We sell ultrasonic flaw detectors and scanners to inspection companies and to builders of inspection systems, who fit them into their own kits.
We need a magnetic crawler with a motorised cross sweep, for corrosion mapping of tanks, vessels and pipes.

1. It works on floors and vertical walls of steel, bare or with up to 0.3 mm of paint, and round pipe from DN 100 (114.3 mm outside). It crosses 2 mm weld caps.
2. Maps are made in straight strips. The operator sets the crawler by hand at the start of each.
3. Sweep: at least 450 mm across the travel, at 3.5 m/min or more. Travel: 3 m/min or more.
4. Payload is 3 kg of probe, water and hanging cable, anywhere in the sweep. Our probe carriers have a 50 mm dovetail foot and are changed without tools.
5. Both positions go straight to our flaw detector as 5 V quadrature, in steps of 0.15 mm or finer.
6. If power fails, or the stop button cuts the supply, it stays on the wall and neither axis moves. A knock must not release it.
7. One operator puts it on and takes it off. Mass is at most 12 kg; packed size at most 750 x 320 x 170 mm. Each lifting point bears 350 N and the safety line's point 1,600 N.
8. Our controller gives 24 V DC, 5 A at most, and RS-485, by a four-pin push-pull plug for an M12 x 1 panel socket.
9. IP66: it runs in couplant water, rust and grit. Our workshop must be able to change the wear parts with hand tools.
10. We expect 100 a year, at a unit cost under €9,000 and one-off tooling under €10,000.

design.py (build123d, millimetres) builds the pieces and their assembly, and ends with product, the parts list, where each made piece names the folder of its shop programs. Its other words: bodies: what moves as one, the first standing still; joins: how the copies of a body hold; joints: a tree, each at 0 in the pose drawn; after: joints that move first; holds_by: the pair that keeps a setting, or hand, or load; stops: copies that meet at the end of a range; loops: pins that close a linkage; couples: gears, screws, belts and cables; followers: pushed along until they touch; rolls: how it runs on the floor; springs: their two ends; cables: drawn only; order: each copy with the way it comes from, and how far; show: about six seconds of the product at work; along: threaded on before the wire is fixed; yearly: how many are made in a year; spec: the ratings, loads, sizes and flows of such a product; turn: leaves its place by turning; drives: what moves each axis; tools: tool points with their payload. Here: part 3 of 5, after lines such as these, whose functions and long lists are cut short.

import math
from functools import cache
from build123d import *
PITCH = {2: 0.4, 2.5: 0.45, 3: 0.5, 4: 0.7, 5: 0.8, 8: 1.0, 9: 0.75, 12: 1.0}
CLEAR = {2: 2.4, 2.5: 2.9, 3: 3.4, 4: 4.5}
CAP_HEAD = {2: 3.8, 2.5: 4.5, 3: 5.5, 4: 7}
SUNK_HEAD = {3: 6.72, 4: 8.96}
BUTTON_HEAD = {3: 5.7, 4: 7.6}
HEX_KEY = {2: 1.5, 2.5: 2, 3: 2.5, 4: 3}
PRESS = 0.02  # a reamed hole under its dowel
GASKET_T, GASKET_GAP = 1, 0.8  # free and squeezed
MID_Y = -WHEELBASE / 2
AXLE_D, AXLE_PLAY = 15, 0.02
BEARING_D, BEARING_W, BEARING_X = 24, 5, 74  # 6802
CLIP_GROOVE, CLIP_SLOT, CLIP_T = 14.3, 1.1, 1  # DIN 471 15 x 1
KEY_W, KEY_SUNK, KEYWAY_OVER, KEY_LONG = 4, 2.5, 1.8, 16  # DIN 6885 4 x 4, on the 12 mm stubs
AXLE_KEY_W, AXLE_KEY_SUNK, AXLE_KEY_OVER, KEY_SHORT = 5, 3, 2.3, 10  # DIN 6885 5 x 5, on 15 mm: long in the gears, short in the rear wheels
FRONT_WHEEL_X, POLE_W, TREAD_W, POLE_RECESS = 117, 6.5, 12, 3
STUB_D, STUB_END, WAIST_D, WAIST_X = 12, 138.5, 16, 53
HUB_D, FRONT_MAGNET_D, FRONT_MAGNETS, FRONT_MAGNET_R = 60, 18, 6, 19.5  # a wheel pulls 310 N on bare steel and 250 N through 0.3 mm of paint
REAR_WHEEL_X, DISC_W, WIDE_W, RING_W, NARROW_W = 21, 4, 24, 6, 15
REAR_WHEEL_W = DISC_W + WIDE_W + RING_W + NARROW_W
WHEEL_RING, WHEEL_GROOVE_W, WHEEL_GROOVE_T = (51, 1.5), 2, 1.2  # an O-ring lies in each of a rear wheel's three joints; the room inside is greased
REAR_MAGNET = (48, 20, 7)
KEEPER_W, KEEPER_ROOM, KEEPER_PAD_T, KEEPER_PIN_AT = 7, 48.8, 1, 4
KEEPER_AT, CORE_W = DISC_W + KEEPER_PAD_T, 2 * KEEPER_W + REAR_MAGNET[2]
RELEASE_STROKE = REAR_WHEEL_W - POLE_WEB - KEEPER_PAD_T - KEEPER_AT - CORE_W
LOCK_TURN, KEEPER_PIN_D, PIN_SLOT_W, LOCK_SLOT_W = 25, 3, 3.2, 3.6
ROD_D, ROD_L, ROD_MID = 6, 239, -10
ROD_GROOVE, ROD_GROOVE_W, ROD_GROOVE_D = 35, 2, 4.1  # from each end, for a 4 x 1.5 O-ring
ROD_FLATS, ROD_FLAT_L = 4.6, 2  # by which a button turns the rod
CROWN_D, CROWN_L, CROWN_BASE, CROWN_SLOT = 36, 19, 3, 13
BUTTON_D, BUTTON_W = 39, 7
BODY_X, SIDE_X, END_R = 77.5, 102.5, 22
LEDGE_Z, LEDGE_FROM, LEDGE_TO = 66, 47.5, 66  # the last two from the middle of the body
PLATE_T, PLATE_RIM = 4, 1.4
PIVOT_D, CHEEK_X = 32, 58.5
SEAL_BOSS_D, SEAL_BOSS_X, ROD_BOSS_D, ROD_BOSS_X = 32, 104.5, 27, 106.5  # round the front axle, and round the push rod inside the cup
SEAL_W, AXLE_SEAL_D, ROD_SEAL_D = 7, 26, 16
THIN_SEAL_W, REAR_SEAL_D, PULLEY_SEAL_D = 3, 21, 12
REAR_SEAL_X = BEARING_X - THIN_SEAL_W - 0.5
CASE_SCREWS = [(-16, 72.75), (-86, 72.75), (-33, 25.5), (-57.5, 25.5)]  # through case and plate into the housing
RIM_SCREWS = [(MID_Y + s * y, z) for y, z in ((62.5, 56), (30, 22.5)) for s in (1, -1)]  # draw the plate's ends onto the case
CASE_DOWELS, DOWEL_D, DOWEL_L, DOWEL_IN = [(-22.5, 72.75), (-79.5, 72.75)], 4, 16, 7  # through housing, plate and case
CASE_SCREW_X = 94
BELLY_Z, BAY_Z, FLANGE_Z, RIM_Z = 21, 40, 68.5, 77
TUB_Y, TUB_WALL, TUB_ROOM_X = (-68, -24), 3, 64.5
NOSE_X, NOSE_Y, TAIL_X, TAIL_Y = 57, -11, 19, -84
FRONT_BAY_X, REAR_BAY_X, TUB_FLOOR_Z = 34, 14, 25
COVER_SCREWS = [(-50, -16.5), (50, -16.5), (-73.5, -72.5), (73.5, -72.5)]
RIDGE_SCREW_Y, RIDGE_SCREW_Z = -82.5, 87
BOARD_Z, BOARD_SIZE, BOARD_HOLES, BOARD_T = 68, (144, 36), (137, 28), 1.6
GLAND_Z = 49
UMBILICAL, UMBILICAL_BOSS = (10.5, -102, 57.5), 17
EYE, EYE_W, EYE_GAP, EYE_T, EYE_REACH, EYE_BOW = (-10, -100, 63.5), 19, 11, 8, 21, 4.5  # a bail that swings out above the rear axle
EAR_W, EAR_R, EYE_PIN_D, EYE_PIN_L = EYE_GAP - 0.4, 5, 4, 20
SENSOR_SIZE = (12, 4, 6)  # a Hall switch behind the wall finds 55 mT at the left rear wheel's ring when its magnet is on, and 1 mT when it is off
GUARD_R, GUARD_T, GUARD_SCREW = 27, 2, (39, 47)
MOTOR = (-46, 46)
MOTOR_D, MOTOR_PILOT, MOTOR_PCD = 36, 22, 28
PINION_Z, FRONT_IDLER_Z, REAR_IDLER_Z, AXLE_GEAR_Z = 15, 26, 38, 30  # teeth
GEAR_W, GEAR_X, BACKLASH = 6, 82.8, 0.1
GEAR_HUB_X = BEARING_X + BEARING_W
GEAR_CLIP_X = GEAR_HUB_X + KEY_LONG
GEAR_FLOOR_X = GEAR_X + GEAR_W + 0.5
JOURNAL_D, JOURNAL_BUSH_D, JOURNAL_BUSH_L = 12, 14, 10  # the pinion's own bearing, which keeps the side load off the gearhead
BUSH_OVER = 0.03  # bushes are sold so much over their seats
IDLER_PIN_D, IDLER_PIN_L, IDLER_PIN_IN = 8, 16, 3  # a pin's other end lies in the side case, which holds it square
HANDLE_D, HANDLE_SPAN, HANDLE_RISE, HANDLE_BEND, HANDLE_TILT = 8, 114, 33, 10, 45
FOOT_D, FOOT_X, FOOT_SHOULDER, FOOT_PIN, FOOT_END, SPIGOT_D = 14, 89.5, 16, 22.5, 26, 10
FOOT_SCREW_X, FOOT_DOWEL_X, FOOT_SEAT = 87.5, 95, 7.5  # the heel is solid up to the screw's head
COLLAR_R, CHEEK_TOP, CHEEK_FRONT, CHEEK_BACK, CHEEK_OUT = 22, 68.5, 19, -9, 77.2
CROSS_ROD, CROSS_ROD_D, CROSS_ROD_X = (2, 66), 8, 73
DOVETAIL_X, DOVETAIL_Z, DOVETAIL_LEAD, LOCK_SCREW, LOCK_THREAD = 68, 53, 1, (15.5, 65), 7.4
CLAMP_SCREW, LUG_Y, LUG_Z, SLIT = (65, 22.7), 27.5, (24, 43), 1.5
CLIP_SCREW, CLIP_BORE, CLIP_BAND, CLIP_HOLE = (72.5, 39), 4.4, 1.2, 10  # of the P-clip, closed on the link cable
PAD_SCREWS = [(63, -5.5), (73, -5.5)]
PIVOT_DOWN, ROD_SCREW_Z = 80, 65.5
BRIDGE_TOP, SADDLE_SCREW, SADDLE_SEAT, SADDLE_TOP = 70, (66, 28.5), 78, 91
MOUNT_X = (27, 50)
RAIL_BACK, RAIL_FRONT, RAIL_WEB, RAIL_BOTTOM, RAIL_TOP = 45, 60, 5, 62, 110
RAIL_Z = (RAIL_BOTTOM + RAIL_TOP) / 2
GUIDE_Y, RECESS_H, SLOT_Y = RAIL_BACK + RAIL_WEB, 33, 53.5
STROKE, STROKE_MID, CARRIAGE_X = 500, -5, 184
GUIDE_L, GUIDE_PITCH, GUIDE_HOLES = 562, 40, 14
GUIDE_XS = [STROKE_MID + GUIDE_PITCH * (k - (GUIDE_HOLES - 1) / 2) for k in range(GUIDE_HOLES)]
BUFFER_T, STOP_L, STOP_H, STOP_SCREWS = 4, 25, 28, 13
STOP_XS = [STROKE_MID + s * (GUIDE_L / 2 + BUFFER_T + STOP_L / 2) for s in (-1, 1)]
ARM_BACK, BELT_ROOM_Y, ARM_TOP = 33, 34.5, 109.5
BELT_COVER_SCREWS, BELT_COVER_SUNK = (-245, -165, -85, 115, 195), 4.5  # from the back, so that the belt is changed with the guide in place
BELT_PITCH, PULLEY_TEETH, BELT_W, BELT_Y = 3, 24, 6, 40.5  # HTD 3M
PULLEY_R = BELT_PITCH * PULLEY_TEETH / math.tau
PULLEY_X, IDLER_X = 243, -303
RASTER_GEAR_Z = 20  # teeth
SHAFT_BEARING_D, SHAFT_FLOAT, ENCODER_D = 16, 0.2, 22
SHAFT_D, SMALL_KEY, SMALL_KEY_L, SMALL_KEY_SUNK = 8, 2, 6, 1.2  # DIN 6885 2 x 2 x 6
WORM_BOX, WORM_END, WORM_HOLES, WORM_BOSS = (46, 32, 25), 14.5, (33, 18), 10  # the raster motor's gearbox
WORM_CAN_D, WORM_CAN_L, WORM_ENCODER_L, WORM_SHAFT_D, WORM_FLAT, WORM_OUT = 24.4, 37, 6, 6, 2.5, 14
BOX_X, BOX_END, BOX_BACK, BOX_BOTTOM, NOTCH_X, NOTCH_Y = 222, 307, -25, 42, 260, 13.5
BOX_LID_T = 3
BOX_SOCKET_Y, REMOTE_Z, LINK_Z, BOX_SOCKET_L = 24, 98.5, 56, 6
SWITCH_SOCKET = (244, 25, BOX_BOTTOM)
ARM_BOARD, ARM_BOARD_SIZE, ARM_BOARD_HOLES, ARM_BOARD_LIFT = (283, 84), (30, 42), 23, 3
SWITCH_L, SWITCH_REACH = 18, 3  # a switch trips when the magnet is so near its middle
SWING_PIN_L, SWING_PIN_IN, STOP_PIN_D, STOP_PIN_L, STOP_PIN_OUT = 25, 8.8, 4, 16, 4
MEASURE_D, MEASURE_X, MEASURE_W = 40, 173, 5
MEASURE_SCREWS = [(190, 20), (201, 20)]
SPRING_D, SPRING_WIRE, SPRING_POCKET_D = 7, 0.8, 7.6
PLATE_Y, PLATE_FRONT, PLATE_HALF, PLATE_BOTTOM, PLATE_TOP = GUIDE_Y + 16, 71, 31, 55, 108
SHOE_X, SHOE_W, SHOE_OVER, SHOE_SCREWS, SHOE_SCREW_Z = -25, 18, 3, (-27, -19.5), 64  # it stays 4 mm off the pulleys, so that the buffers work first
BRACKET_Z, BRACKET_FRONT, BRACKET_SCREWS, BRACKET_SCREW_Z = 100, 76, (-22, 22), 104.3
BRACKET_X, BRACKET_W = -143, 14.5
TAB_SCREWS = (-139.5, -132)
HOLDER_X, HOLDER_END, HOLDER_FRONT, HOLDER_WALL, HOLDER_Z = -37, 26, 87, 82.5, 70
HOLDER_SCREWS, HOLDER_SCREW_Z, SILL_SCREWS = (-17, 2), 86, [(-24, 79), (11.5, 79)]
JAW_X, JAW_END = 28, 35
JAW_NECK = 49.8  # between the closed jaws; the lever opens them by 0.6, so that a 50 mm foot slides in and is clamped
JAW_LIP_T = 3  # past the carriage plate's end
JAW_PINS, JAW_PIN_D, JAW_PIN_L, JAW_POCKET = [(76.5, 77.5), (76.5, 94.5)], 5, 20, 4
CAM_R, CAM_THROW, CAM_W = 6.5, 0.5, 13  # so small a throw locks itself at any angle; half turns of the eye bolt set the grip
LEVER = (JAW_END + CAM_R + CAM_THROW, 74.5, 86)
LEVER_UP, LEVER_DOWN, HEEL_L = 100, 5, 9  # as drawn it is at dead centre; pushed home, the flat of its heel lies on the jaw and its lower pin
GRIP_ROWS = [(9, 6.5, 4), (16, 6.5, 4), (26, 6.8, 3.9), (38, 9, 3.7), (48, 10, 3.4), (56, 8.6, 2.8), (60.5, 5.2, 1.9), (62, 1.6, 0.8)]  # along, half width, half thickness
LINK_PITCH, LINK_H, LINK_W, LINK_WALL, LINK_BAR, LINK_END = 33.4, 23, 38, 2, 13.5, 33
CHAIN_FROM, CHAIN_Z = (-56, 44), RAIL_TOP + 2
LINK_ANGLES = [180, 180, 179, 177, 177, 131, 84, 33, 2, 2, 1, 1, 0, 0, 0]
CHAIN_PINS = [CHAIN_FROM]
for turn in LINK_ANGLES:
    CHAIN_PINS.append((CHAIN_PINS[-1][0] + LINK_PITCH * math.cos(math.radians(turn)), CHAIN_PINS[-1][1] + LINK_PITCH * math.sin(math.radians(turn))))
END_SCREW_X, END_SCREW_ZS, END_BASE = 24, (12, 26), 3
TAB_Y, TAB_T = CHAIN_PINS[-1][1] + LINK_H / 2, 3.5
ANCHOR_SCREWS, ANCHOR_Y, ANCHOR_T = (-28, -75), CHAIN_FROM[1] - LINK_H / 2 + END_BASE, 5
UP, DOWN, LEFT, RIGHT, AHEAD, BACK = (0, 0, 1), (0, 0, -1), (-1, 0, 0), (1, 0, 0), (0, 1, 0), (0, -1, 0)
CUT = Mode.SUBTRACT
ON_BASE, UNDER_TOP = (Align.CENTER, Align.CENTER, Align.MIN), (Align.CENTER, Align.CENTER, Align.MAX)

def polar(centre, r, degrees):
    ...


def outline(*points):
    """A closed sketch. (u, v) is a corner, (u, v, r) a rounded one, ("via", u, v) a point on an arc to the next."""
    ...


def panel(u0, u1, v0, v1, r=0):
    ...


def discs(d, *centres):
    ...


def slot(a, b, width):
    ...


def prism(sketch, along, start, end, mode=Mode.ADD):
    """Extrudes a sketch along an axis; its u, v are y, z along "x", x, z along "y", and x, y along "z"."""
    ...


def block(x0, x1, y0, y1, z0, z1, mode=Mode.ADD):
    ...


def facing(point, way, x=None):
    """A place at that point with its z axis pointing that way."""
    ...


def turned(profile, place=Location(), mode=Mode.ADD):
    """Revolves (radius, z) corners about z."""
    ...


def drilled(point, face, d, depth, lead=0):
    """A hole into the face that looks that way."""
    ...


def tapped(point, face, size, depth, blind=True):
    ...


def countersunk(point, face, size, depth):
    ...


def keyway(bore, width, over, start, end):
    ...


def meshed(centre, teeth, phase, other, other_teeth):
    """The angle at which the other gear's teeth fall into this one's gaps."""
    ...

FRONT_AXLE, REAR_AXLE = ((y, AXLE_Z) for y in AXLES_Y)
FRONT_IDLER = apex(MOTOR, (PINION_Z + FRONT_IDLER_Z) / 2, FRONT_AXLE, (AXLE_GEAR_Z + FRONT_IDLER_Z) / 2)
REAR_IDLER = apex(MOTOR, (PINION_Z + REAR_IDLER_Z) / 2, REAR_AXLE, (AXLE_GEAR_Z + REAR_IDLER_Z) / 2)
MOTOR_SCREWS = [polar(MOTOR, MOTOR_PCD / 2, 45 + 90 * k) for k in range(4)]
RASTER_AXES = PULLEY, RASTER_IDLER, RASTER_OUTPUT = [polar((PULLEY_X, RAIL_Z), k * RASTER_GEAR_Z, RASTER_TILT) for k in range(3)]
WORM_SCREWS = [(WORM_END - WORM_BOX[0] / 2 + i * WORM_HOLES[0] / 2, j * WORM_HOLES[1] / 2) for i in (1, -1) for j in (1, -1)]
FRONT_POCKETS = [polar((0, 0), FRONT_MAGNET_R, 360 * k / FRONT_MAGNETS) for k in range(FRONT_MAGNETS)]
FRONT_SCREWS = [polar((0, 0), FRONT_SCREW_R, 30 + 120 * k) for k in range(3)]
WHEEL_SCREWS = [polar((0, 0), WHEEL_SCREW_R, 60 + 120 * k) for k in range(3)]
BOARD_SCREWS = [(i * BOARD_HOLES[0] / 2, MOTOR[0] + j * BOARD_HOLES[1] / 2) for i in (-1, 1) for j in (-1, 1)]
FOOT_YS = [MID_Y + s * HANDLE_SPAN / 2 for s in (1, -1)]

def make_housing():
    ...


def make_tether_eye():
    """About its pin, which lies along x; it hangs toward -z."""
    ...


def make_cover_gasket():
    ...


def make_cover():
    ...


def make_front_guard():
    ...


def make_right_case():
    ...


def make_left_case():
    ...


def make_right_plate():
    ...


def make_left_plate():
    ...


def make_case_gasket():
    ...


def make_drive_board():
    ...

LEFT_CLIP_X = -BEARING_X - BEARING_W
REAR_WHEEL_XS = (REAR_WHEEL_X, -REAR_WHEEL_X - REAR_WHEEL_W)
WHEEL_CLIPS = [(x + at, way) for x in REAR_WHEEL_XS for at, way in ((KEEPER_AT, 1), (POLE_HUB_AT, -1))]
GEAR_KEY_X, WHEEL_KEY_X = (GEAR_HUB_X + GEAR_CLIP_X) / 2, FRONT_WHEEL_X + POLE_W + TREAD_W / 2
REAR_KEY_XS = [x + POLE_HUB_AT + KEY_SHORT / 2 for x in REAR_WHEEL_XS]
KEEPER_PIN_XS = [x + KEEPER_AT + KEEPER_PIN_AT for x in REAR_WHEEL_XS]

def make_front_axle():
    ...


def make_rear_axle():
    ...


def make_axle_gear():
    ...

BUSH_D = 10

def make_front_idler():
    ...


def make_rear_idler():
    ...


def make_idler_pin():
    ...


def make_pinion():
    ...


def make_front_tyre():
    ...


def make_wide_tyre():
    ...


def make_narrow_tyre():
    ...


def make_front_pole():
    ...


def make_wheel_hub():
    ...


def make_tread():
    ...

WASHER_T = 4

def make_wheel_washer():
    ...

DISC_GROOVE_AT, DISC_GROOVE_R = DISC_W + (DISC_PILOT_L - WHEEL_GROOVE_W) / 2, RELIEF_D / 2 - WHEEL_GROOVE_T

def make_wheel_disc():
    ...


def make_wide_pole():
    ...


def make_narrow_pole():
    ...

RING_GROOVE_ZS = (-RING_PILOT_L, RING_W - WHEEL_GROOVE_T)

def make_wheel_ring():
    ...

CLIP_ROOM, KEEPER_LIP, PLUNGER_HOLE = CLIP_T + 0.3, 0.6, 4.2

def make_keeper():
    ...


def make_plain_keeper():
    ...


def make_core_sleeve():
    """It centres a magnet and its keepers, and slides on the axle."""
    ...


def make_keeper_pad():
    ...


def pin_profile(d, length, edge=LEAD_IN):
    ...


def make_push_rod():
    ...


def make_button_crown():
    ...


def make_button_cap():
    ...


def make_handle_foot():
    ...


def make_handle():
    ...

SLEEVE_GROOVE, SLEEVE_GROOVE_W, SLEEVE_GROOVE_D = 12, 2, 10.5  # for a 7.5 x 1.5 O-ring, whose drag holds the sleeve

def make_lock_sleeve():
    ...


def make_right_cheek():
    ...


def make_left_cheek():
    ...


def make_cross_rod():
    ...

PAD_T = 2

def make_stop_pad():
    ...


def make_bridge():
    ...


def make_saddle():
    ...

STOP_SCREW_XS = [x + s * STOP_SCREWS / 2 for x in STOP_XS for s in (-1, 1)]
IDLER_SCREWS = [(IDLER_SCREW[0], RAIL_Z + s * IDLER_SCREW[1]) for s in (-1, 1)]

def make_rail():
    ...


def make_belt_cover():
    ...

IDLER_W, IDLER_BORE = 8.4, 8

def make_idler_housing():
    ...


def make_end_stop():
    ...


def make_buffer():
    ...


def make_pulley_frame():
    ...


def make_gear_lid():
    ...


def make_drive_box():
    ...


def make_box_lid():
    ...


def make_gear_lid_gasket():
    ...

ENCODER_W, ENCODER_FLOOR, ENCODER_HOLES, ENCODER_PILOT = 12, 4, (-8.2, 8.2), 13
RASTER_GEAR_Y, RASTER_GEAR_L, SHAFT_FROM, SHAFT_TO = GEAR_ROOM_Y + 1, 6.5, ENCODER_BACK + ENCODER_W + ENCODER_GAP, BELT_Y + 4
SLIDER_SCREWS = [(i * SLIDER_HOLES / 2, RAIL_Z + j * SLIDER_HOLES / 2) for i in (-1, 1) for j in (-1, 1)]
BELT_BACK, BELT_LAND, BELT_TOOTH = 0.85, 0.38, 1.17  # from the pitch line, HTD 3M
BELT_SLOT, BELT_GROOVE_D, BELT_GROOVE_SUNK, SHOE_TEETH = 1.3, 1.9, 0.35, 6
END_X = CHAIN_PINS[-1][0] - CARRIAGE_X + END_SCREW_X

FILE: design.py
def make_chain_tab():
    with BuildPart() as tab:
        prism(outline((BRACKET_X - 1, BRACKET_Z, 1), (BRACKET_X + 16, BRACKET_Z, 1), (BRACKET_X + 16, CHAIN_Z + LINK_W, 2), (BRACKET_X - 10, CHAIN_Z + LINK_W, 2), (BRACKET_X - 10, CHAIN_Z, 2)), "y", TAB_Y, TAB_Y + TAB_T)
        for x in TAB_SCREWS:
            countersunk((x, TAB_Y + TAB_T, BRACKET_Z + 5), AHEAD, 3, TAB_T)
        for z in END_SCREW_ZS:
            tapped((END_X, TAB_Y + TAB_T, CHAIN_Z + z), AHEAD, 3, TAB_T, blind=False)
    return tab.part


def make_chain_anchor():
    x, y = CHAIN_FROM[0], ANCHOR_Y
    with BuildPart() as anchor:
        prism(panel(ANCHOR_SCREWS[1] - 6, x + LINK_END + 5, ARM_BACK + 1, RAIL_FRONT), "z", RAIL_TOP, CHAIN_Z)
        prism(outline((x + LINK_END + 0.5, CHAIN_Z), (x + LINK_END + 5, CHAIN_Z), (x + LINK_END + 5, CHAIN_Z + 31, 3), (x + END_SCREW_X - 5, CHAIN_Z + 31, 2), (x + END_SCREW_X - 5, CHAIN_Z + 7, 2),
                      (x + LINK_END + 0.5, CHAIN_Z + 7, 1.7)), "y", y, y + ANCHOR_T)  # reaches into the chain's end
        drilled((ANCHOR_SCREWS[0], SLOT_Y, CHAIN_Z), UP, CLEAR[3], 2)
        countersunk((ANCHOR_SCREWS[1], SLOT_Y, CHAIN_Z), UP, 3, 2)
        for z in END_SCREW_ZS:
            tapped((x + END_SCREW_X, y, CHAIN_Z + z), BACK, 3, ANCHOR_T, blind=False)
    return anchor.part


def make_holder_block():
    with BuildPart() as holder:
        prism(outline((HOLDER_X, BRACKET_FRONT), (-PLATE_HALF, BRACKET_FRONT), (-PLATE_HALF, PLATE_FRONT), (HOLDER_END, PLATE_FRONT), (HOLDER_END, HOLDER_WALL), (JAW_X - 9 - JAW_NECK, HOLDER_WALL, 1.6),
                      (JAW_X - 5 - JAW_NECK, HOLDER_FRONT), (HOLDER_X, HOLDER_FRONT, 0.5)), "z", HOLDER_Z, BRACKET_Z)  # the fixed half of a 50 mm dovetail
        for x in HOLDER_SCREWS:
            countersunk((x, HOLDER_WALL, HOLDER_SCREW_Z), AHEAD, 4, HOLDER_WALL - PLATE_FRONT)
        for x, y in SILL_SCREWS:
            drilled((x, y, BRACKET_Z), UP, CLEAR[3], BRACKET_Z - HOLDER_Z)
        tapped((HOLDER_END, *LEVER[1:]), RIGHT, 4, 11)
        for pin in JAW_PINS:  # each with a spring round it
            drilled((HOLDER_END, *pin), RIGHT, SPRING_POCKET_D, JAW_POCKET)
            drilled((HOLDER_END, *pin), RIGHT, JAW_PIN_D - PRESS, HOLDER_END - JAW_END + JAW_PIN_L + 0.6)
    return holder.part


SILL_T = 5


def make_holder_sill():
    with BuildPart() as sill:
        prism(panel(HOLDER_X + 3, 55, BRACKET_FRONT - 0.5, HOLDER_FRONT + 4, 1.5), "z", HOLDER_Z - SILL_T, HOLDER_Z)
        for x, y in SILL_SCREWS:
            tapped((x, y, HOLDER_Z), UP, 3, SILL_T, blind=False)
    return sill.part


def make_holder_jaw():
    back, bottom, top = PLATE_FRONT + 0.2, HOLDER_Z + 0.2, BRACKET_Z - 0.5
    with BuildPart() as jaw:
        prism(outline((JAW_X, back), (JAW_END, back), (JAW_END, HOLDER_FRONT, 0.5), (JAW_X - 5, HOLDER_FRONT), (JAW_X, HOLDER_WALL - 1)), "z", bottom, top)
        block(JAW_END - JAW_LIP_T, JAW_END, LEVER[1] - CAM_W / 2, back, bottom, top)  # a lip that carries the cam's inner cheek
        drilled((JAW_END, *LEVER[1:]), RIGHT, 4.2, JAW_END - JAW_X)
        for pin in JAW_PINS:
            drilled((JAW_END, *pin), RIGHT, JAW_PIN_D + 0.03, JAW_END - JAW_X)
    return jaw.part


TANG = (9, 40, 3, 2)  # from, to, half width, half thickness


def make_lever_cam():
    """About its pin, which lies along y; the handle points to +x."""
    flat = polar((-CAM_THROW, 0), CAM_R, 180 + LEVER_DOWN)
    heel = polar(flat, HEEL_L, 270 + LEVER_DOWN)
    with BuildPart() as cam:
        prism(discs(2 * CAM_R, (-CAM_THROW, 0)) + panel(0, TANG[0], -4, 4), "y", -CAM_W / 2, CAM_W / 2)
        prism(outline(flat, (*heel, 0.5), (*polar(heel, 3, LEVER_DOWN), 1), (TANG[0] - 2, -4), (0, 0)), "y", -CAM_W / 2, CAM_W / 2)
        block(TANG[0], TANG[1], -TANG[2], TANG[2], -TANG[3], TANG[3])
        prism(panel(-15, 5.2, -2.6, 2.6, 1.7), "z", -HEEL_L - 1, CAM_R, CUT)
        drilled((0, CAM_W / 2, 0), AHEAD, 4 - PRESS, CAM_W)
    return cam.part


def make_lever_grip():
    with BuildPart() as grip:
        for x, half, thick in GRIP_ROWS:
            with BuildSketch(Plane.YZ.offset(x)):
                Ellipse(half, thick)
        loft()
        block(TANG[0], TANG[1] + 0.5, -TANG[2] - 0.1, TANG[2] + 0.1, -TANG[3] - 0.1, TANG[3] + 0.1, CUT)
    return grip.part


# ======== Bought parts ========

@cache
def screw(kind, size, length):
    """Socket screws: ISO 4762 "cap", ISO 7380 "button", ISO 10642 "sunk", ISO 4026 "set"."""
    r, tip = size / 2, 0.12 * size
    if kind == "cap":
        head, top, key = [(r, 0), (CAP_HEAD[size] / 2, 0), (CAP_HEAD[size] / 2, 0.9 * size), (CAP_HEAD[size] / 2 - 0.1 * size, size)], size, HEX_KEY[size]
    elif kind == "button":
        edge, top, key = BUTTON_HEAD[size] / 2, 0.55 * size, HEX_KEY[size] - 0.5
        head = [(r, 0), (edge, 0), (edge, 0.15 * top), ("via", 0.78 * edge, 0.65 * top), (0.45 * edge, top)]
    elif kind == "sunk":
        head, top, key = [(r, r - SUNK_HEAD[size] / 2), (SUNK_HEAD[size] / 2, 0)], 0, HEX_KEY[size] - 0.5
    else:
        head, top, key = [(r, 0)], 0, size / 2
    with BuildPart() as part:
        turned([(0, -length), (r - tip, -length), (r, tip - length), *head, (0, top)])
        with BuildSketch(Plane.XY.offset(top)):
            RegularPolygon(key / 2, 6, major_radius=False)
        extrude(amount=-0.45 * size, mode=CUT)
    return part.part


def round_part(profile):
    with BuildPart() as part:
        turned(profile)
    return part.part


@cache
def plain_ring(outer, bore, length):
    return round_part([(bore / 2, 0), (outer / 2, 0), (outer / 2, length), (bore / 2, length)])


@cache
def dowel(d, length):
    return round_part(pin_profile(d, length, 0.1 * d))


@cache
def o_ring(bore, cord):
    with BuildPart() as ring:
        Torus((bore + cord) / 2, cord / 2)
    return ring.part


@cache
def lip_seal(shaft, outer, w=SEAL_W):
    r, h = shaft / 2, (outer - shaft) / 2
    ring = [(0.93, 0), (1, 0.1), (1, 0.9), (0.93, 1), (0.76, 1), (0.72, 0.95), (0.72, 0.28)]
    lip = [(0.3, 0.28), (0.25, 0.42), (0.3, 0.56), (0.36, 0.8), (0.3, 0.95), (0.23, 0.95), (0, 0.72), (0.205, 0.28), (0.22, 0)]
    return round_part([(r + a * h, b * w) for a, b in ring] + [(r + a * w, b * w) for a, b in lip])


def make_circlip():
    inner = CLIP_GROOVE / 2
    with BuildPart() as ring:
        with BuildSketch():
            with Locations((0, 0.45)):
                Circle(inner + 1.75)
            with Locations((-3.35, -0.6 * inner), (3.35, -0.6 * inner)):
                Rectangle(3.4, inner, align=(Align.CENTER, Align.MAX))
            Circle(inner + 3.6, mode=Mode.INTERSECT)
            Circle(inner, mode=CUT)
            Rectangle(3.3, 2 * inner, align=(Align.CENTER, Align.MAX), mode=CUT)
            with Locations((-3.35, -8.4), (3.35, -8.4)):
                Circle(0.85, mode=CUT)
        extrude(amount=CLIP_T)
    return ring.part


def parallel_key(width, length):
    with BuildPart() as key:
        prism(slot((0, (width - length) / 2), (0, (length - width) / 2), width), "x", 0, width)
    return key.part


def gear_motor_case(d, length, pilot, pcd):
    with BuildPart() as case:
        turned([(0, -length), (d / 2 - 0.5, -length), (d / 2, 0.5 - length), (d / 2, 0), (pilot / 2, 0), (pilot / 2, 2.5), (4, 2.5), (4, -8), (0, -8)])
        for k in range(4):
            drilled((*polar((0, 0), pcd / 2, 45 + 90 * k), 0), UP, 3, 7)
    return case.part


def motor_threads(pcd):
    return [thread(3, (*p, 0), (*p, -7)) for p in (polar((0, 0), pcd / 2, 45 + 90 * k) for k in range(4))]


def thread(d, start, end, male=False):
    return {"male": male, "d": d, "pitch": PITCH[d], "from": list(start), "to": list(end)}


GEARHEAD_L, CAN_L, BRAKE_L, MOTOR_ENCODER_L = 46, 57, 20, 12
CAN_D, BRAKE_D, MOTOR_ENCODER_D = 35.6, 31.6, 28


def make_drive_motor_shaft():
    with BuildPart() as shaft:
        turned([(0, -7.9), (3.98, -7.9), (3.98, 19.5), (3.5, 20), (0, 20)])
        block(3, 5, -5, 5, 5, 20, CUT)
    return shaft.part


def make_raster_motor():
    """A worm gearbox with its face on z = 0; motor and encoder point to -x."""
    length, width, height = WORM_BOX
    with BuildPart() as motor:
        prism(panel(WORM_END - length, WORM_END, -width / 2, width / 2, 3), "z", -height, 0)
        prism(discs(WORM_BOSS, (0, 0)), "z", 0, 0.8)
        turned([(0, 0), (WORM_CAN_D / 2, 0), (WORM_CAN_D / 2, WORM_CAN_L), (11, WORM_CAN_L), (11, WORM_CAN_L + WORM_ENCODER_L), (0, WORM_CAN_L + WORM_ENCODER_L)], facing((WORM_END - length, 0, -height / 2), LEFT))
        drilled((0, 0, 0.8), UP, WORM_SHAFT_D + 0.04, height - 1)
        for x, y in WORM_SCREWS:
            drilled((x, y, 0), UP, 3, 5)
    return motor.part


def make_raster_motor_shaft():
    with BuildPart() as shaft:
        turned([(0, 2 - WORM_BOX[2]), (WORM_SHAFT_D / 2, 2 - WORM_BOX[2]), (WORM_SHAFT_D / 2, WORM_OUT - 0.4), (WORM_SHAFT_D / 2 - 0.4, WORM_OUT), (0, WORM_OUT)])
        block(WORM_FLAT, WORM_SHAFT_D, -WORM_SHAFT_D, WORM_SHAFT_D, 3, WORM_OUT, CUT)
    return shaft.part


def push_pull_socket(size, flange, length):
    """Its flange lies on z = 0 and its thread points to -z."""
    r, bore = size / 2, size / 2 - 1.2
    with BuildPart() as socket:
        turned([(0, -length), (r, -length), (r, 0), (flange / 2, 0), (flange / 2, 1.5), (flange / 2 - 1.5, 3), (bore, 3), (bore, -2.5), (bore - 1, -2.5), (bore - 1, 0), (0, 0)])
        with PolarLocations(bore / 2.6, 6):
            Cylinder(0.3, 2, align=UNDER_TOP, mode=CUT)
    return socket.part


def make_elbow_plug():
    """An elbow: it goes in along -z, and its lead leaves along +x."""
    with BuildPart() as plug:
        turned([(2.35, -2.4), (3.3, -2.4), (3.3, 3), (5.5, 3), (5.5, 16), (4.5, 17), (0, 17), (0, 0.1), (2.35, 0.1)])
        turned([(0, 0), (4.5, 0), (4.5, 8), (3, 13), (0, 13)], facing((0, 0, 11.5), RIGHT))
    return plug.part


def make_gland():
    with BuildPart() as gland:
        turned([(2.25, -5), (4, -5), (4, 0), (4.6, 0), (4.6, 12), (3.5, 14), (2.25, 14)])
        for start, end in ((0, 2.5), (4.5, 11)):
            with BuildSketch(Plane.XY.offset(start)):
                RegularPolygon(5.5, 6, major_radius=False)
                Circle(2.25, mode=CUT)
            extrude(amount=end - start)
    return gland.part


def make_slot_strip():
    half = [(2.2, -0.5), (2.5, 0), (1.5, 0), (1.5, 1.6), (2.2, 1.6), (1.4, 2)]
    with BuildPart() as strip:
        prism(outline(*half, *[(-u, v) for u, v in half[::-1]]), "x", 0, SWITCH_XS[1] - SWITCH_XS[0] - SWITCH_L)
    return strip.part


def make_cable_clip():
    """The cable runs along y; the screw lies toward +x."""
    centre = (0, CLIP_BORE / 2 + CLIP_BAND)
    with BuildPart() as clip:
        prism(discs(CLIP_BORE + 2 * CLIP_BAND, centre) + panel(0, CLIP_HOLE + 5, 0, 2 * CLIP_BAND) - discs(CLIP_BORE, centre), "y", -5, 5)
        drilled((CLIP_HOLE, 0, 0), DOWN, 4.4, 2 * CLIP_BAND)
    return clip.part


def guide_section(play):
    w, n = 7.5 + play, 6.3 + play
    half = [(w, -play), (w, 4.5), (n, 5.8), (n, 6.8), (w, 8), (w, 9.5 + play), (w - 0.5, 10 + play)]
    return outline(*half, *[(-u, v) for u, v in half[::-1]])


def make_guide():
    with BuildPart() as guide:
        prism(guide_section(0), "x", -GUIDE_L / 2, GUIDE_L / 2)
        with Locations((0, 0, 10)):
            with GridLocations(GUIDE_PITCH, 1, GUIDE_HOLES, 1):
                CounterBoreHole(1.75, 3, 4.5)
    return guide.part

def make_slider():
    with BuildPart() as slider:
        block(-21.7, 21.7, -16, 16, 4, 16)
        block(-29.4, 29.4, -15.5, 15.5, 4, 15.4)
        prism(guide_section(0.15), "x", -30, 30, CUT)
        for x, z in SLIDER_SCREWS:
            drilled((x, z - RAIL_Z, 16), UP, 3, 4)
    return slider.part


def make_belt():
    """Endless, about the idler at the origin and the pulley on +x."""
    span, r = PULLEY_X - IDLER_X, PULLEY_R
    arc = math.pi * r

    def along(s, out):
        if s < span:
            return s, r + out
        if s < span + arc:
            return polar((span, 0), r + out, 90 - math.degrees((s - span) / r))
        if s < 2 * span + arc:
            return 2 * span + arc - s, -r - out
        return polar((0, 0), r + out, -90 - math.degrees((s - 2 * span - arc) / r))

    tooth = [(-0.9, -BELT_LAND), (-0.45, -BELT_LAND - BELT_TOOTH), (0.45, -BELT_LAND - BELT_TOOTH), (0.9, -BELT_LAND)]
    inside = [along((k + 0.5) * BELT_PITCH + u, out) for k in range(round(2 * (span + arc) / BELT_PITCH)) for u, out in tooth]
    with BuildPart() as belt:
        back = slot((0, 0), (span, 0), 2 * (r + BELT_BACK)).face().outer_wire()
        prism(Face(back, [Wire.make_polygon(inside)]), "z", -BELT_W / 2, BELT_W / 2)
    return belt.part


def timing_pulley(bore, keyed):
    r, half = PULLEY_R - BELT_LAND, IDLER_W / 2
    with BuildPart() as pulley:
        turned([(bore / 2, -half), (13, -half), (13, 0.7 - half), (r, 0.7 - half), (r, half - 0.7), (13, half - 0.7), (13, half), (bore / 2, half)])
        with PolarLocations(r - BELT_GROOVE_SUNK, PULLEY_TEETH, start_angle=180 / PULLEY_TEETH):
            Cylinder(BELT_GROOVE_D / 2, IDLER_W - 1.4, mode=CUT)
        if keyed:
            keyway(bore, SMALL_KEY, SMALL_KEY / 2, -half, half)
            drilled((r, 0, 0), RIGHT, 3, r - 3)
    return pulley.part


def link_cheeks(sketch, inner, skin=0):
    """The same plate on both sides of the chain, in its outer or its inner layer."""
    start = LINK_WALL + 0.2 if inner else skin
    end = 2 * LINK_WALL + 0.2 if inner else LINK_WALL
    prism(sketch, "z", start, end)
    prism(sketch, "z", LINK_W - end, LINK_W - start)


def link_pins(x):
    for z0, z1 in ((0, LINK_WALL + 0.2), (LINK_W - LINK_WALL - 0.2, LINK_W)):
        prism(discs(6, (x, 0)), "z", z0, z1)


def make_chain_link():
    """Eyes at the origin, pins one pitch along +x; it bends toward -y."""
    h = LINK_H / 2
    near, far, mid, pin = h + 0.3, LINK_PITCH - h - 0.3, LINK_PITCH / 2, (LINK_PITCH, 0)
    pocket = panel(0, far, -3, h - 1.5) - discs(LINK_H + 1, (0, 0)) - discs(LINK_H + 2.6, pin)
    with BuildPart() as link:
        link_cheeks(discs(LINK_H, (0, 0)) + panel(0, mid + LINK_BAR / 2, -h, h) - discs(6.2, (0, 0)) - discs(2 * near, pin), inner=False)
        link_cheeks(discs(LINK_H, pin) + panel(near, LINK_PITCH, -h, h), inner=True)
        for z0, z1 in ((LINK_WALL, LINK_WALL + 0.2), (LINK_W - LINK_WALL - 0.2, LINK_W - LINK_WALL)):
            block(near, far, -h, h, z0, z1)
        block(near, far, h - 2.5, h, 0, LINK_W)
        block(mid - LINK_BAR / 2, mid + LINK_BAR / 2, -h, 2.5 - h, 0, LINK_W)  # the bar that opens
        block(mid - 3.5, mid + 3.5, -h, 0.5 - h, LINK_W / 2 - 8, LINK_W / 2 + 8, CUT)
        for z0, z1 in ((0, 1.4), (LINK_W - 1.4, LINK_W)):
            prism(pocket, "z", z0, z1, CUT)
            prism(panel(near + 1, far - 1, -5, -4.2) + panel(near + 0.5, near + 1, -h, -4.2), "z", z0, z1, CUT)  # round the bar's clip
        link_pins(LINK_PITCH)
        prism(discs(3.6, pin), "z", 0, LINK_W, CUT)
    return link.part


def chain_end(way):
    """way is 1 for the end with eyes, whose foot lies toward +x, and -1 for the end with pins."""
    h = LINK_H / 2
    near = h + 0.3
    wall = outline((0, h), (0, -h), (way * 6, -h), (way * 13, -5), (way * LINK_END, -1), (way * LINK_END, h))
    with BuildPart() as end:
        if way > 0:
            link_cheeks(discs(LINK_H, (0, 0)) + wall - discs(6.2, (0, 0)), inner=False)
        else:
            link_cheeks(discs(LINK_H, (0, 0)) + wall, inner=True)
            link_pins(0)
        for z0, z1 in ((0, 2 * LINK_WALL + 0.2), (LINK_W - 2 * LINK_WALL - 0.2, LINK_W)):
            prism(wall & panel(way * near, way * LINK_END, -h, h), "z", z0, z1)
        block(way * near, way * LINK_END, h - END_BASE, h, 0, LINK_W)
        for z in END_SCREW_ZS:
            countersunk((END_SCREW_X, h - END_BASE, z), BACK, 3, END_BASE) if way > 0 else countersunk((way * END_SCREW_X, h, z), AHEAD, 3, END_BASE)
    return end.part


MEASURE_Z, MEASURE_BODY_X = MEASURE_D / 2, MEASURE_X + MEASURE_W + 1


def make_raster_encoder():
    with BuildPart() as body:
        turned(pin_profile(ENCODER_D, ENCODER_W))
        for u in ENCODER_HOLES:
            drilled((u, 0, ENCODER_W), UP, CLEAR[2.5], ENCODER_W)
    return body.part


def make_travel_encoder():
    with BuildPart() as body:
        turned([(3.05, 0), (14.5, 0), (15, 0.5), (15, 27), (14.5, 27.5), (0, 27.5), (0, 8), (3.05, 8)], facing((MEASURE_BODY_X, 0, MEASURE_Z), RIGHT))
        block(MEASURE_BODY_X + 7, MEASURE_BODY_X + 28, -20, -13, 0, 40, CUT)
        prism(panel(MEASURE_BODY_X + 10.5, MEASURE_BODY_X + 27.5, -7, 10, 2), "z", MEASURE_Z + 10, 40)
        turned([(0, 0), (7.5, 0), (7.5, 2), (6.5, 3), (4.2, 3), (4.2, 0.2), (3, 0.2), (3, 1.5), (0, 1.5)], Pos(MEASURE_BODY_X + 19, 1.5, 40))
        for x, z in MEASURE_SCREWS:
            drilled((x, -13, z), BACK, 3, 6)
    return body.part


def make_travel_encoder_shaft():
    with BuildPart() as shaft:
        turned([(0, 2.2), (2.49, 2.2), (2.49, MEASURE_W), (3, MEASURE_W), (3, MEASURE_W + 8.9), (0, MEASURE_W + 8.9)])
        drilled((0, 0, 2.2), DOWN, 3, 7.5)
    return shaft.part


def make_eye_bolt():
    with BuildPart() as bolt:
        Cylinder(4, 5, rotation=(90, 0, 0))
        turned([(0, 0), (2, 0), (2, 24.6), (1.6, 25), (0, 25)], facing((0, 0, 0), LEFT))
        drilled((0, 2.5, 0), AHEAD, 4.04, 5)
    return bolt.part


def make_shoulder_screw():
    with BuildPart() as part:
        turned([(0, -9.5), (2, -9.5), (2.5, -9), (2.5, 0), (2.99, 0), (2.99, SWING_PIN_L), (5, SWING_PIN_L), (5, SWING_PIN_L + 4), (4.5, SWING_PIN_L + 4.5), (0, SWING_PIN_L + 4.5)])
        with BuildSketch(Plane.XY.offset(SWING_PIN_L + 4.5)):
            RegularPolygon(1.5, 6, major_radius=False)
        extrude(amount=-2.5, mode=CUT)
    return part.part


def make_square_nut():
    with BuildPart() as nut:
        Box(5.5, 5.5, 2.4, align=UNDER_TOP)
        drilled((0, 0, 0), UP, 3, 2.4)
    return nut.part


def make_hall_switch():
    with BuildPart() as switch:
        block(-SWITCH_L / 2, SWITCH_L / 2, -1.6, 1.6, 0, 4.5)
    return switch.part


def make_magnet_sensor():
    with BuildPart() as sensor:
        Box(*SENSOR_SIZE, align=(Align.CENTER, Align.MIN, Align.MIN))
    return sensor.part


def make_plunger_body():
    with BuildPart() as body:
        turned([(0, -9), (2, -9), (2, -0.4), (1.6, 0), (1.27, 0), (1.27, -2.6), (0, -2.6)])
        block(-2, 2, -0.3, 0.3, -9, -8.3, CUT)
    return body.part


def make_plunger_ball():
    with BuildPart() as ball:
        with Locations((0, 0, -0.45)):
            Sphere(1.25)
    return ball.part


# ======== Places ========

HERE = Location()
SIDES = ((1, RIGHT), (-1, LEFT))
FRONT_IDLER_TURN = meshed(FRONT_AXLE, AXLE_GEAR_Z, 0, FRONT_IDLER, FRONT_IDLER_Z)
PINION_TURN = meshed(FRONT_IDLER, FRONT_IDLER_Z, FRONT_IDLER_TURN, MOTOR, PINION_Z)
REAR_IDLER_TURN = meshed(MOTOR, PINION_Z, PINION_TURN, REAR_IDLER, REAR_IDLER_Z)
REAR_TURN = (meshed(REAR_IDLER, REAR_IDLER_Z, REAR_IDLER_TURN, REAR_AXLE, AXLE_GEAR_Z) + 6) % (360 / AXLE_GEAR_Z) - 6


def across(x, centre, turn=0):
    """On an axis along x: the part's z points right and its x ahead."""
    return facing((x, *centre), RIGHT) * Rot(0, 0, turn)


def on_front(x, way=1):
    return across(x, FRONT_AXLE) * Rot(0 if way > 0 else 180, 0, 0)


def on_rear(x, way=1):
    return across(x, REAR_AXLE, REAR_TURN) * Rot(0 if way > 0 else 180, 0, 0)


def on_arm(x, y, turn=0, z=RAIL_Z):
    """On an axis along y, at the rail's middle height unless another is given: the part's z points ahead."""
    return facing((x, y, z), AHEAD) * Rot(0, 0, turn)


def on_raster(k, y):
    """On the axis of the pulley, the idler or the motor, turned so that the three gears mesh."""
    (x, z), turn = RASTER_AXES[k], 0
    for a, b in zip(RASTER_AXES[:k], RASTER_AXES[1:]):
        turn = meshed((a[0], -a[1]), RASTER_GEAR_Z, turn, (b[0], -b[1]), RASTER_GEAR_Z)
    return on_arm(x, y, turn, z)


def on_leg(side, y, up):
    return Pos(side * FOOT_X, y, LEDGE_Z) * Rot(0, 0, 90 - 90 * side) * Rot(0, HANDLE_TILT, 0) * Pos(0, 0, up)


def on_carriage(x, y, z, way):
    return facing((CARRIAGE_X + x, y, z), way)


def where(place):
    return list(place.position)


def heading(place):
    return list(Plane(place).z_dir)


CARRIAGE = Pos(CARRIAGE_X, 0, 0)
LEGS = [(side, y) for side in (1, -1) for y in FOOT_YS]
RING_XS = [x + DISC_W + WIDE_W for x in REAR_WHEEL_XS]
SENSOR = (RING_XS[1] + RING_W / 2, TUB_Y[0] + TUB_WALL, TUB_FLOOR_Z)
BUTTONS = [on_rear(ROD_MID, side) * Pos(0, 0, ROD_L / 2 - ROD_FLAT_L + CROWN_BASE) for side in (1, -1)]
PLUNGERS = [on_rear(x) * facing((-AXLE_D / 2 - 0.35, 0, 0), RIGHT) for x in KEEPER_PIN_XS]
LINKS = [Pos(*pin, CHAIN_Z) * Rot(0, 0, turn) for pin, turn in zip(CHAIN_PINS, LINK_ANGLES)]
LEVER_PLACE = CARRIAGE * Pos(*LEVER)
LINK_PLUG = facing((BOX_X, BOX_SOCKET_Y, LINK_Z), LEFT) * Rot(0, 0, 45)
SWITCH_PLUG = facing(SWITCH_SOCKET, DOWN)
SWITCH_XS = [STROKE_MID + SHOE_X + s * (STROKE / 2 + SWITCH_REACH) for s in (-1, 1)]
BELT_RUN_Z = RAIL_Z - PULLEY_R
ARM_BOARD_Y = BOX_BACK + BOX_LID_T + ARM_BOARD_LIFT

if __name__ == "__main__":
    axle_gear, idler_pin, circlip, front_pole, hub, tread, washer = make_axle_gear(), make_idler_pin(), make_circlip(), make_front_pole(), make_wheel_hub(), make_tread(), make_wheel_washer()
    disc, wide_pole, ring, narrow_pole, keeper, keeper_pad = make_wheel_disc(), make_wide_pole(), make_wheel_ring(), make_narrow_pole(), make_keeper(), make_keeper_pad()
    crown, button, foot, handle, lock, case_gasket = make_button_crown(), make_button_cap(), make_handle_foot(), make_handle(), make_lock_sleeve(), make_case_gasket()
    pad, stop, buffer, link, elbow_plug = make_stop_pad(), make_end_stop(), make_buffer(), make_chain_link(), make_elbow_plug()
    axle_outer, axle_inner, shaft_outer, shaft_inner = plain_ring(BEARING_D, 18.1, BEARING_W), plain_ring(17.9, AXLE_D, BEARING_W), plain_ring(SHAFT_BEARING_D, 10.8, 5), plain_ring(10.6, SHAFT_D, 5)
    bush, long_key, small_key = plain_ring(BUSH_D + BUSH_OVER, IDLER_PIN_D + 0.02, GEAR_W), parallel_key(KEY_W, KEY_LONG), parallel_key(SMALL_KEY, SMALL_KEY_L)
    gear_key, short_key, plain_keeper, core_sleeve = parallel_key(AXLE_KEY_W, KEY_LONG), parallel_key(AXLE_KEY_W, KEY_SHORT), make_plain_keeper(), make_core_sleeve()
    front_tyre, wide_tyre, narrow_tyre = make_front_tyre(), make_wide_tyre(), make_narrow_tyre()
    box_socket, small_socket, front_magnet = push_pull_socket(9, 17, BOX_SOCKET_L), push_pull_socket(9, 12, 5), round_part(pin_profile(FRONT_MAGNET_D, TREAD_W, 0.15))
    assembly = Compound(children=[
        # ---- Housing ----
        HERE * make_housing(),  # Housing-1
        HERE * make_cover(),  # Cover-1
        Pos(0, 0, RIM_Z - 0.1) * make_cover_gasket(),  # Cover gasket-1
        *[facing((x, y, FLANGE_Z), DOWN) * screw("cap", 3, 14) for x, y in COVER_SCREWS],  # Cover screw
        Pos(0, RIDGE_SCREW_Y, RIDGE_SCREW_Z) * screw("cap", 3, 16),  # Ridge screw-1
        HERE * make_front_guard(),  # Front guard-1
        *[facing((s * GUARD_SCREW[0], NOSE_Y + 2.5, GUARD_SCREW[1]), AHEAD) * screw("cap", 3, 8) for s in (1, -1)],  # Guard screw
        Pos(0, MOTOR[0], BOARD_Z) * make_drive_board(),  # Drive board-1
        *[Pos(x, y, BOARD_Z + BOARD_T) * screw("cap", 3, 6) for x, y in BOARD_SCREWS],  # Board screw
        Pos(*SENSOR) * make_magnet_sensor(),  # Magnet sensor-1
        facing(UMBILICAL, BACK) * push_pull_socket(12, 18, 10),  # Umbilical socket-1
        facing((0, NOSE_Y, GLAND_Z), AHEAD) * make_gland(),  # Gland-1
        Pos(*EYE) * make_tether_eye(),  # Tether eye-1
        across(EYE[0] - EYE_PIN_L / 2, EYE[1:]) * dowel(EYE_PIN_D, EYE_PIN_L),  # Eye pin-1
        HERE * make_right_plate(),  # Right plate-1
        HERE * make_left_plate(),  # Left plate-1
        HERE * make_right_case(),  # Right case-1
        HERE * make_left_case(),  # Left case-1
        *[across(s * (BODY_X + PLATE_T + GASKET_GAP / 2) - GASKET_T / 2, (0, 0)) * case_gasket for s in (1, -1)],  # Case gasket
        *[facing((s * CASE_SCREW_X, y, z), way) * screw("cap", 4, 25) for s, way in SIDES for y, z in CASE_SCREWS],  # Case screw
        *[facing((s * CASE_SCREW_X, y, z), way) * screw("cap", 3, 16) for s, way in SIDES for y, z in RIM_SCREWS],  # Rim screw
        *[facing((s * (BODY_X - DOWEL_IN), y, z), way) * dowel(DOWEL_D, DOWEL_L) for s, way in SIDES for y, z in CASE_DOWELS],  # Case dowel
        *[at(s * BEARING_X, s) * axle_outer for s in (1, -1) for at in (on_front, on_rear)],  # Axle bearing outer
        *[at(s * BEARING_X, s) * axle_inner for s in (1, -1) for at in (on_front, on_rear)],  # Axle bearing inner
        *[on_front(s * CHEEK_X, s) * lip_seal(AXLE_D, AXLE_SEAL_D) for s in (1, -1)],  # Waist seal
        *[on_rear(s * (REAR_SEAL_X + 0.3), s) * lip_seal(AXLE_D, REAR_SEAL_D, THIN_SEAL_W) for s in (1, -1)],  # Rear seal
        *[on_front(s * SEAL_BOSS_X, -s) * lip_seal(AXLE_D, AXLE_SEAL_D) for s in (1, -1)],  # Axle seal
        *[on_rear(s * ROD_BOSS_X, -s) * lip_seal(ROD_D, ROD_SEAL_D) for s in (1, -1)],  # Rod seal
        # ---- Drive train ----
        across(BODY_X, MOTOR) * gear_motor_case(MOTOR_D, GEARHEAD_L, MOTOR_PILOT, MOTOR_PCD),  # Drive gearhead-1
        across(BODY_X - GEARHEAD_L - CAN_L, MOTOR) * round_part(pin_profile(CAN_D, CAN_L)),  # Drive motor-1
        across(BODY_X - GEARHEAD_L - CAN_L - BRAKE_L, MOTOR) * round_part(pin_profile(BRAKE_D, BRAKE_L)),  # Drive brake-1
        across(BODY_X - GEARHEAD_L - CAN_L - BRAKE_L - MOTOR_ENCODER_L, MOTOR) * round_part(pin_profile(MOTOR_ENCODER_D, MOTOR_ENCODER_L)),  # Motor encoder-1
        across(BODY_X, MOTOR, PINION_TURN) * make_drive_motor_shaft(),  # Drive output-1
        across(BODY_X - 0.55, MOTOR) * o_ring(37, 1.5),  # Motor O-ring-1
        *[facing((BODY_X + PLATE_T, y, z), RIGHT) * screw("sunk", 3, 10) for y, z in MOTOR_SCREWS],  # Motor screw
        across(GEAR_X, MOTOR, PINION_TURN) * make_pinion(),  # Pinion-1
        across(GEAR_FLOOR_X, MOTOR) * plain_ring(JOURNAL_BUSH_D + BUSH_OVER, JOURNAL_D + 0.03, JOURNAL_BUSH_L),  # Pinion bush-1
        across(GEAR_X, FRONT_IDLER, FRONT_IDLER_TURN) * make_front_idler(),  # Front idler-1
        across(GEAR_X, REAR_IDLER, REAR_IDLER_TURN) * make_rear_idler(),  # Rear idler-1
        *[place * bush for place in (across(GEAR_X, FRONT_IDLER), across(GEAR_X, REAR_IDLER), on_raster(1, RASTER_GEAR_Y))],  # Idler bush
        *[across(BODY_X + PLATE_T - IDLER_PIN_IN, centre) * idler_pin for centre in (FRONT_IDLER, REAR_IDLER)],  # Idler pin
        *[across(BODY_X + PLATE_T, centre) * plain_ring(14, IDLER_PIN_D + 0.1, 1) for centre in (FRONT_IDLER, REAR_IDLER)],  # Idler washer
        *[at(GEAR_HUB_X) * axle_gear for at in (on_front, on_rear)],  # Axle gear
        *[place * circlip for place in (on_front(GEAR_CLIP_X), on_rear(GEAR_CLIP_X), on_front(LEFT_CLIP_X, -1), on_rear(LEFT_CLIP_X, -1), *(on_rear(*clip) for clip in WHEEL_CLIPS))],  # Circlip
        *[at(GEAR_KEY_X) * Pos(AXLE_D / 2 - AXLE_KEY_SUNK, 0, 0) * gear_key for at in (on_front, on_rear)],  # Gear key
        # ---- Front wheels ----
        on_front(0) * make_front_axle(),  # Front axle-1
        *[on_front(s * WHEEL_KEY_X) * Pos(STUB_D / 2 - KEY_SUNK, 0, 0) * long_key for s in (1, -1)],  # Long key
        *[on_front(s * (WHEEL_KEY_X + way * TREAD_W / 2), s * way) * front_pole for s in (1, -1) for way in (-1, 1)],  # Front pole
        *[on_front(s * (WHEEL_KEY_X + way * TREAD_W / 2), s * way) * front_tyre for s in (1, -1) for way in (-1, 1)],  # Front tyre
        *[on_front(s * (WHEEL_KEY_X - TREAD_W / 2), s) * hub for s in (1, -1)],  # Wheel hub
        *[on_front(s * WHEEL_KEY_X - TREAD_W / 2) * Pos(*pocket) * front_magnet for s in (1, -1) for pocket in FRONT_POCKETS],  # Front magnet
        *[on_front(s * (WHEEL_KEY_X + TREAD_W / 2 + POLE_W), s) * Pos(*hole) * screw("sunk", 3, 25) for s in (1, -1) for hole in FRONT_SCREWS],  # Front pole screw
        *[on_front(s * WHEEL_KEY_X - TREAD_W / 2) * tread for s in (1, -1)],  # Tread
        *[on_front(s * (WHEEL_KEY_X + TREAD_W / 2 + POLE_W - POLE_RECESS), s) * washer for s in (1, -1)],  # Wheel washer
        *[on_front(s * (WHEEL_KEY_X + TREAD_W / 2 + POLE_W - POLE_RECESS + WASHER_T), s) * screw("sunk", 4, 12) for s in (1, -1)],  # Wheel screw
        # ---- Rear wheels and their release ----
        on_rear(0) * make_rear_axle(),  # Rear axle-1
        *[on_rear(x) * Pos(AXLE_D / 2 - AXLE_KEY_SUNK, 0, 0) * short_key for x in REAR_KEY_XS],  # Short key
        *[on_rear(x) * disc for x in REAR_WHEEL_XS],  # Wheel disc
        *[on_rear(x + DISC_W) * wide_pole for x in REAR_WHEEL_XS],  # Wide pole
        *[on_rear(x + DISC_W) * wide_tyre for x in REAR_WHEEL_XS],  # Wide tyre
        *[on_rear(x) * ring for x in RING_XS],  # Wheel ring
        *[on_rear(x + RING_W) * narrow_pole for x in RING_XS],  # Narrow pole
        *[on_rear(x + RING_W) * narrow_tyre for x in RING_XS],  # Narrow tyre
        *[on_rear(x) * facing((u, v, 0), DOWN) * screw("sunk", 3, 40) for x in REAR_WHEEL_XS for u, v in WHEEL_SCREWS],  # Pole screw
        *[on_rear(x + DISC_GROOVE_AT + WHEEL_GROOVE_W / 2) * o_ring(*WHEEL_RING) for x in REAR_WHEEL_XS],  # Disc O-ring
        *[on_rear(x + z + WHEEL_GROOVE_T / 2) * o_ring(*WHEEL_RING) for x in RING_XS for z in RING_GROOVE_ZS],  # Pole O-ring
        *[on_rear(x + at + THIN_SEAL_W * (way < 0), way) * lip_seal(AXLE_D, REAR_SEAL_D, THIN_SEAL_W) for x in REAR_WHEEL_XS for at, way in ((0, -1), (REAR_WHEEL_W - THIN_SEAL_W, 1))],  # Wheel seal
        *[on_rear(x + KEEPER_AT) * keeper for x in REAR_WHEEL_XS],  # Keeper
        *[on_rear(x + KEEPER_AT + CLIP_ROOM) * core_sleeve for x in REAR_WHEEL_XS],  # Core sleeve
        *[on_rear(x + KEEPER_AT + KEEPER_W) * plain_ring(*REAR_MAGNET) for x in REAR_WHEEL_XS],  # Rear magnet
        *[on_rear(x + KEEPER_AT + CORE_W, -1) * plain_keeper for x in REAR_WHEEL_XS],  # Plain keeper
        *[on_rear(x + at) * keeper_pad for x in REAR_WHEEL_XS for at in (DISC_W, KEEPER_AT + CORE_W + RELEASE_STROKE)],  # Keeper pad
        *[on_rear(x) * facing((0, -20, 0), AHEAD) * dowel(KEEPER_PIN_D, 40) for x in KEEPER_PIN_XS],  # Keeper pin
        *[place * make_plunger_body() for place in PLUNGERS],  # Plunger body
        *[place * make_plunger_ball() for place in PLUNGERS],  # Plunger ball
        on_rear(ROD_MID) * make_push_rod(),  # Push rod-1
        *[on_rear(ROD_MID + s * (ROD_L / 2 - ROD_GROOVE - ROD_GROOVE_W / 2)) * o_ring(4, 1.5) for s in (1, -1)],  # Rod O-ring
        *[place * Pos(0, 0, -CROWN_L) * crown for place in BUTTONS],  # Button crown
        BUTTONS[0] * button,  # Black button-1
        BUTTONS[1] * button,  # Magenta button-1
        *[place * Pos(0, 0, BUTTON_W) * screw("sunk", 3, 16) for place in BUTTONS],  # Button screw
        # ---- Handles ----
        *[on_leg(s, y, 0) * foot for s, y in LEGS],  # Handle foot
        *[Pos(s * FOOT_SCREW_X, y, LEDGE_Z + FOOT_SEAT) * screw("button", 4, 16) for s, y in LEGS],  # Foot screw
        *[Pos(s * FOOT_DOWEL_X, y, LEDGE_Z - 5) * dowel(3, 8) for s, y in LEGS],  # Foot dowel
        *[on_leg(s, MID_Y, FOOT_PIN) * handle for s in (1, -1)],  # Handle
        *[on_leg(s, y, FOOT_PIN) * facing((0, -4, 0), AHEAD) * dowel(3, 8) for s, y in LEGS],  # Handle pin
        *[on_leg(s, y, FOOT_SHOULDER) * lock for s, y in LEGS],  # Lock sleeve
        *[on_leg(s, y, FOOT_SHOULDER + SLEEVE_GROOVE + SLEEVE_GROOVE_W / 2) * o_ring(7.5, 1.5) for s, y in LEGS],  # Sleeve ring
        # ---- Arm pivot ----
        HERE * make_right_cheek(),  # Right cheek-1
        HERE * make_left_cheek(),  # Left cheek-1
        across(-CROSS_ROD_X, CROSS_ROD) * make_cross_rod(),  # Cross rod-1
        *[facing((s * DOVETAIL_X, CROSS_ROD[0] - CROSS_ROD_D / 2 - 6, ROD_SCREW_Z), BACK) * screw("set", 3, 6) for s in (1, -1)],  # Rod screw
        *[Pos(s * CLAMP_SCREW[0], CLAMP_SCREW[1], LUG_Z[1]) * screw("cap", 4, 16) for s in (1, -1)],  # Collar screw
        *[Pos(s * DOVETAIL_X, PAD_SCREWS[0][1], CHEEK_TOP) * pad for s in (1, -1)],  # Stop pad
        *[Pos(s * x, y, CHEEK_TOP + PAD_T) * screw("cap", 2, 6) for s in (1, -1) for x, y in PAD_SCREWS],  # Pad screw
        facing((CLIP_SCREW[0], LUG_Y, CLIP_SCREW[1] + CLIP_HOLE), AHEAD, DOWN) * make_cable_clip(),  # Cable clip-1
        facing((CLIP_SCREW[0], LUG_Y + 2 * CLIP_BAND, CLIP_SCREW[1]), AHEAD) * screw("button", 4, 8),  # Clip screw-1
        HERE * make_bridge(),  # Bridge-1
        *[facing((s * CHEEK_X, *LOCK_SCREW), way) * screw("cap", 3, 10) for s, way in ((1, LEFT), (-1, RIGHT))],  # Lock screw
        HERE * make_saddle(),  # Saddle-1
        *[Pos(s * SADDLE_SCREW[0], SADDLE_SCREW[1], SADDLE_SEAT) * screw("cap", 4, 16) for s in (1, -1)],  # Saddle screw
        *[facing((s * x, 29.5, RAIL_Z), BACK) * screw("cap", 4, 12) for s in (1, -1) for x in MOUNT_X],  # Mount screw
        # ---- Rail ----
        HERE * make_rail(),  # Rail-1
        HERE * make_belt_cover(),  # Belt cover-1
        *[facing((x, ARM_BACK + BELT_COVER_SUNK, RAIL_Z), BACK) * screw("cap", 4, 12) for x in BELT_COVER_SCREWS],  # Belt cover screw
        on_arm(STROKE_MID, GUIDE_Y) * make_guide(),  # Guide-1
        *[on_arm(x, GUIDE_Y + 5.5) * screw("cap", 3, 10) for x in GUIDE_XS],  # Guide screw
        *[on_arm(x, GUIDE_Y) * stop for x in STOP_XS],  # End stop
        *[on_arm(x, RAIL_FRONT + 0.5) * screw("button", 3, 14) for x in STOP_SCREW_XS],  # Stop screw
        *[facing((x + s * STOP_L / 2, GUIDE_Y + 5.5, RAIL_Z), way) * buffer for x, (s, way) in zip(STOP_XS, SIDES)],  # Buffer
        *[Pos(x, SLOT_Y, RAIL_BOTTOM + 0.1) * make_hall_switch() for x in SWITCH_XS],  # End switch
        Pos(SWITCH_XS[0] + SWITCH_L / 2, SLOT_Y, RAIL_BOTTOM) * make_slot_strip(),  # Slot strip-1
        HERE * make_idler_housing(),  # Idler housing-1
        *[facing((x, ARM_BACK + 4.5, z), BACK) * screw("cap", 3, 12) for x, z in IDLER_SCREWS],  # Tension screw
        on_arm(IDLER_X, BELT_Y - IDLER_W / 2) * plain_ring(10.5, IDLER_BORE, IDLER_W),  # Belt idler sleeve-1
        on_arm(IDLER_X, BELT_Y) * timing_pulley(10.6, False),  # Belt idler-1
        on_arm(IDLER_X, BELT_Y) * make_belt(),  # Belt-1
        # ---- Drive box ----
        HERE * make_pulley_frame(),  # Pulley frame-1
        HERE * make_gear_lid(),  # Gear lid-1

        HERE * make_drive_box(),  # Drive box-1
        HERE * make_box_lid(),  # Box lid-1
        facing((0, ARM_BACK + 0.1, 0), BACK) * make_gear_lid_gasket(),  # Gear lid gasket-1
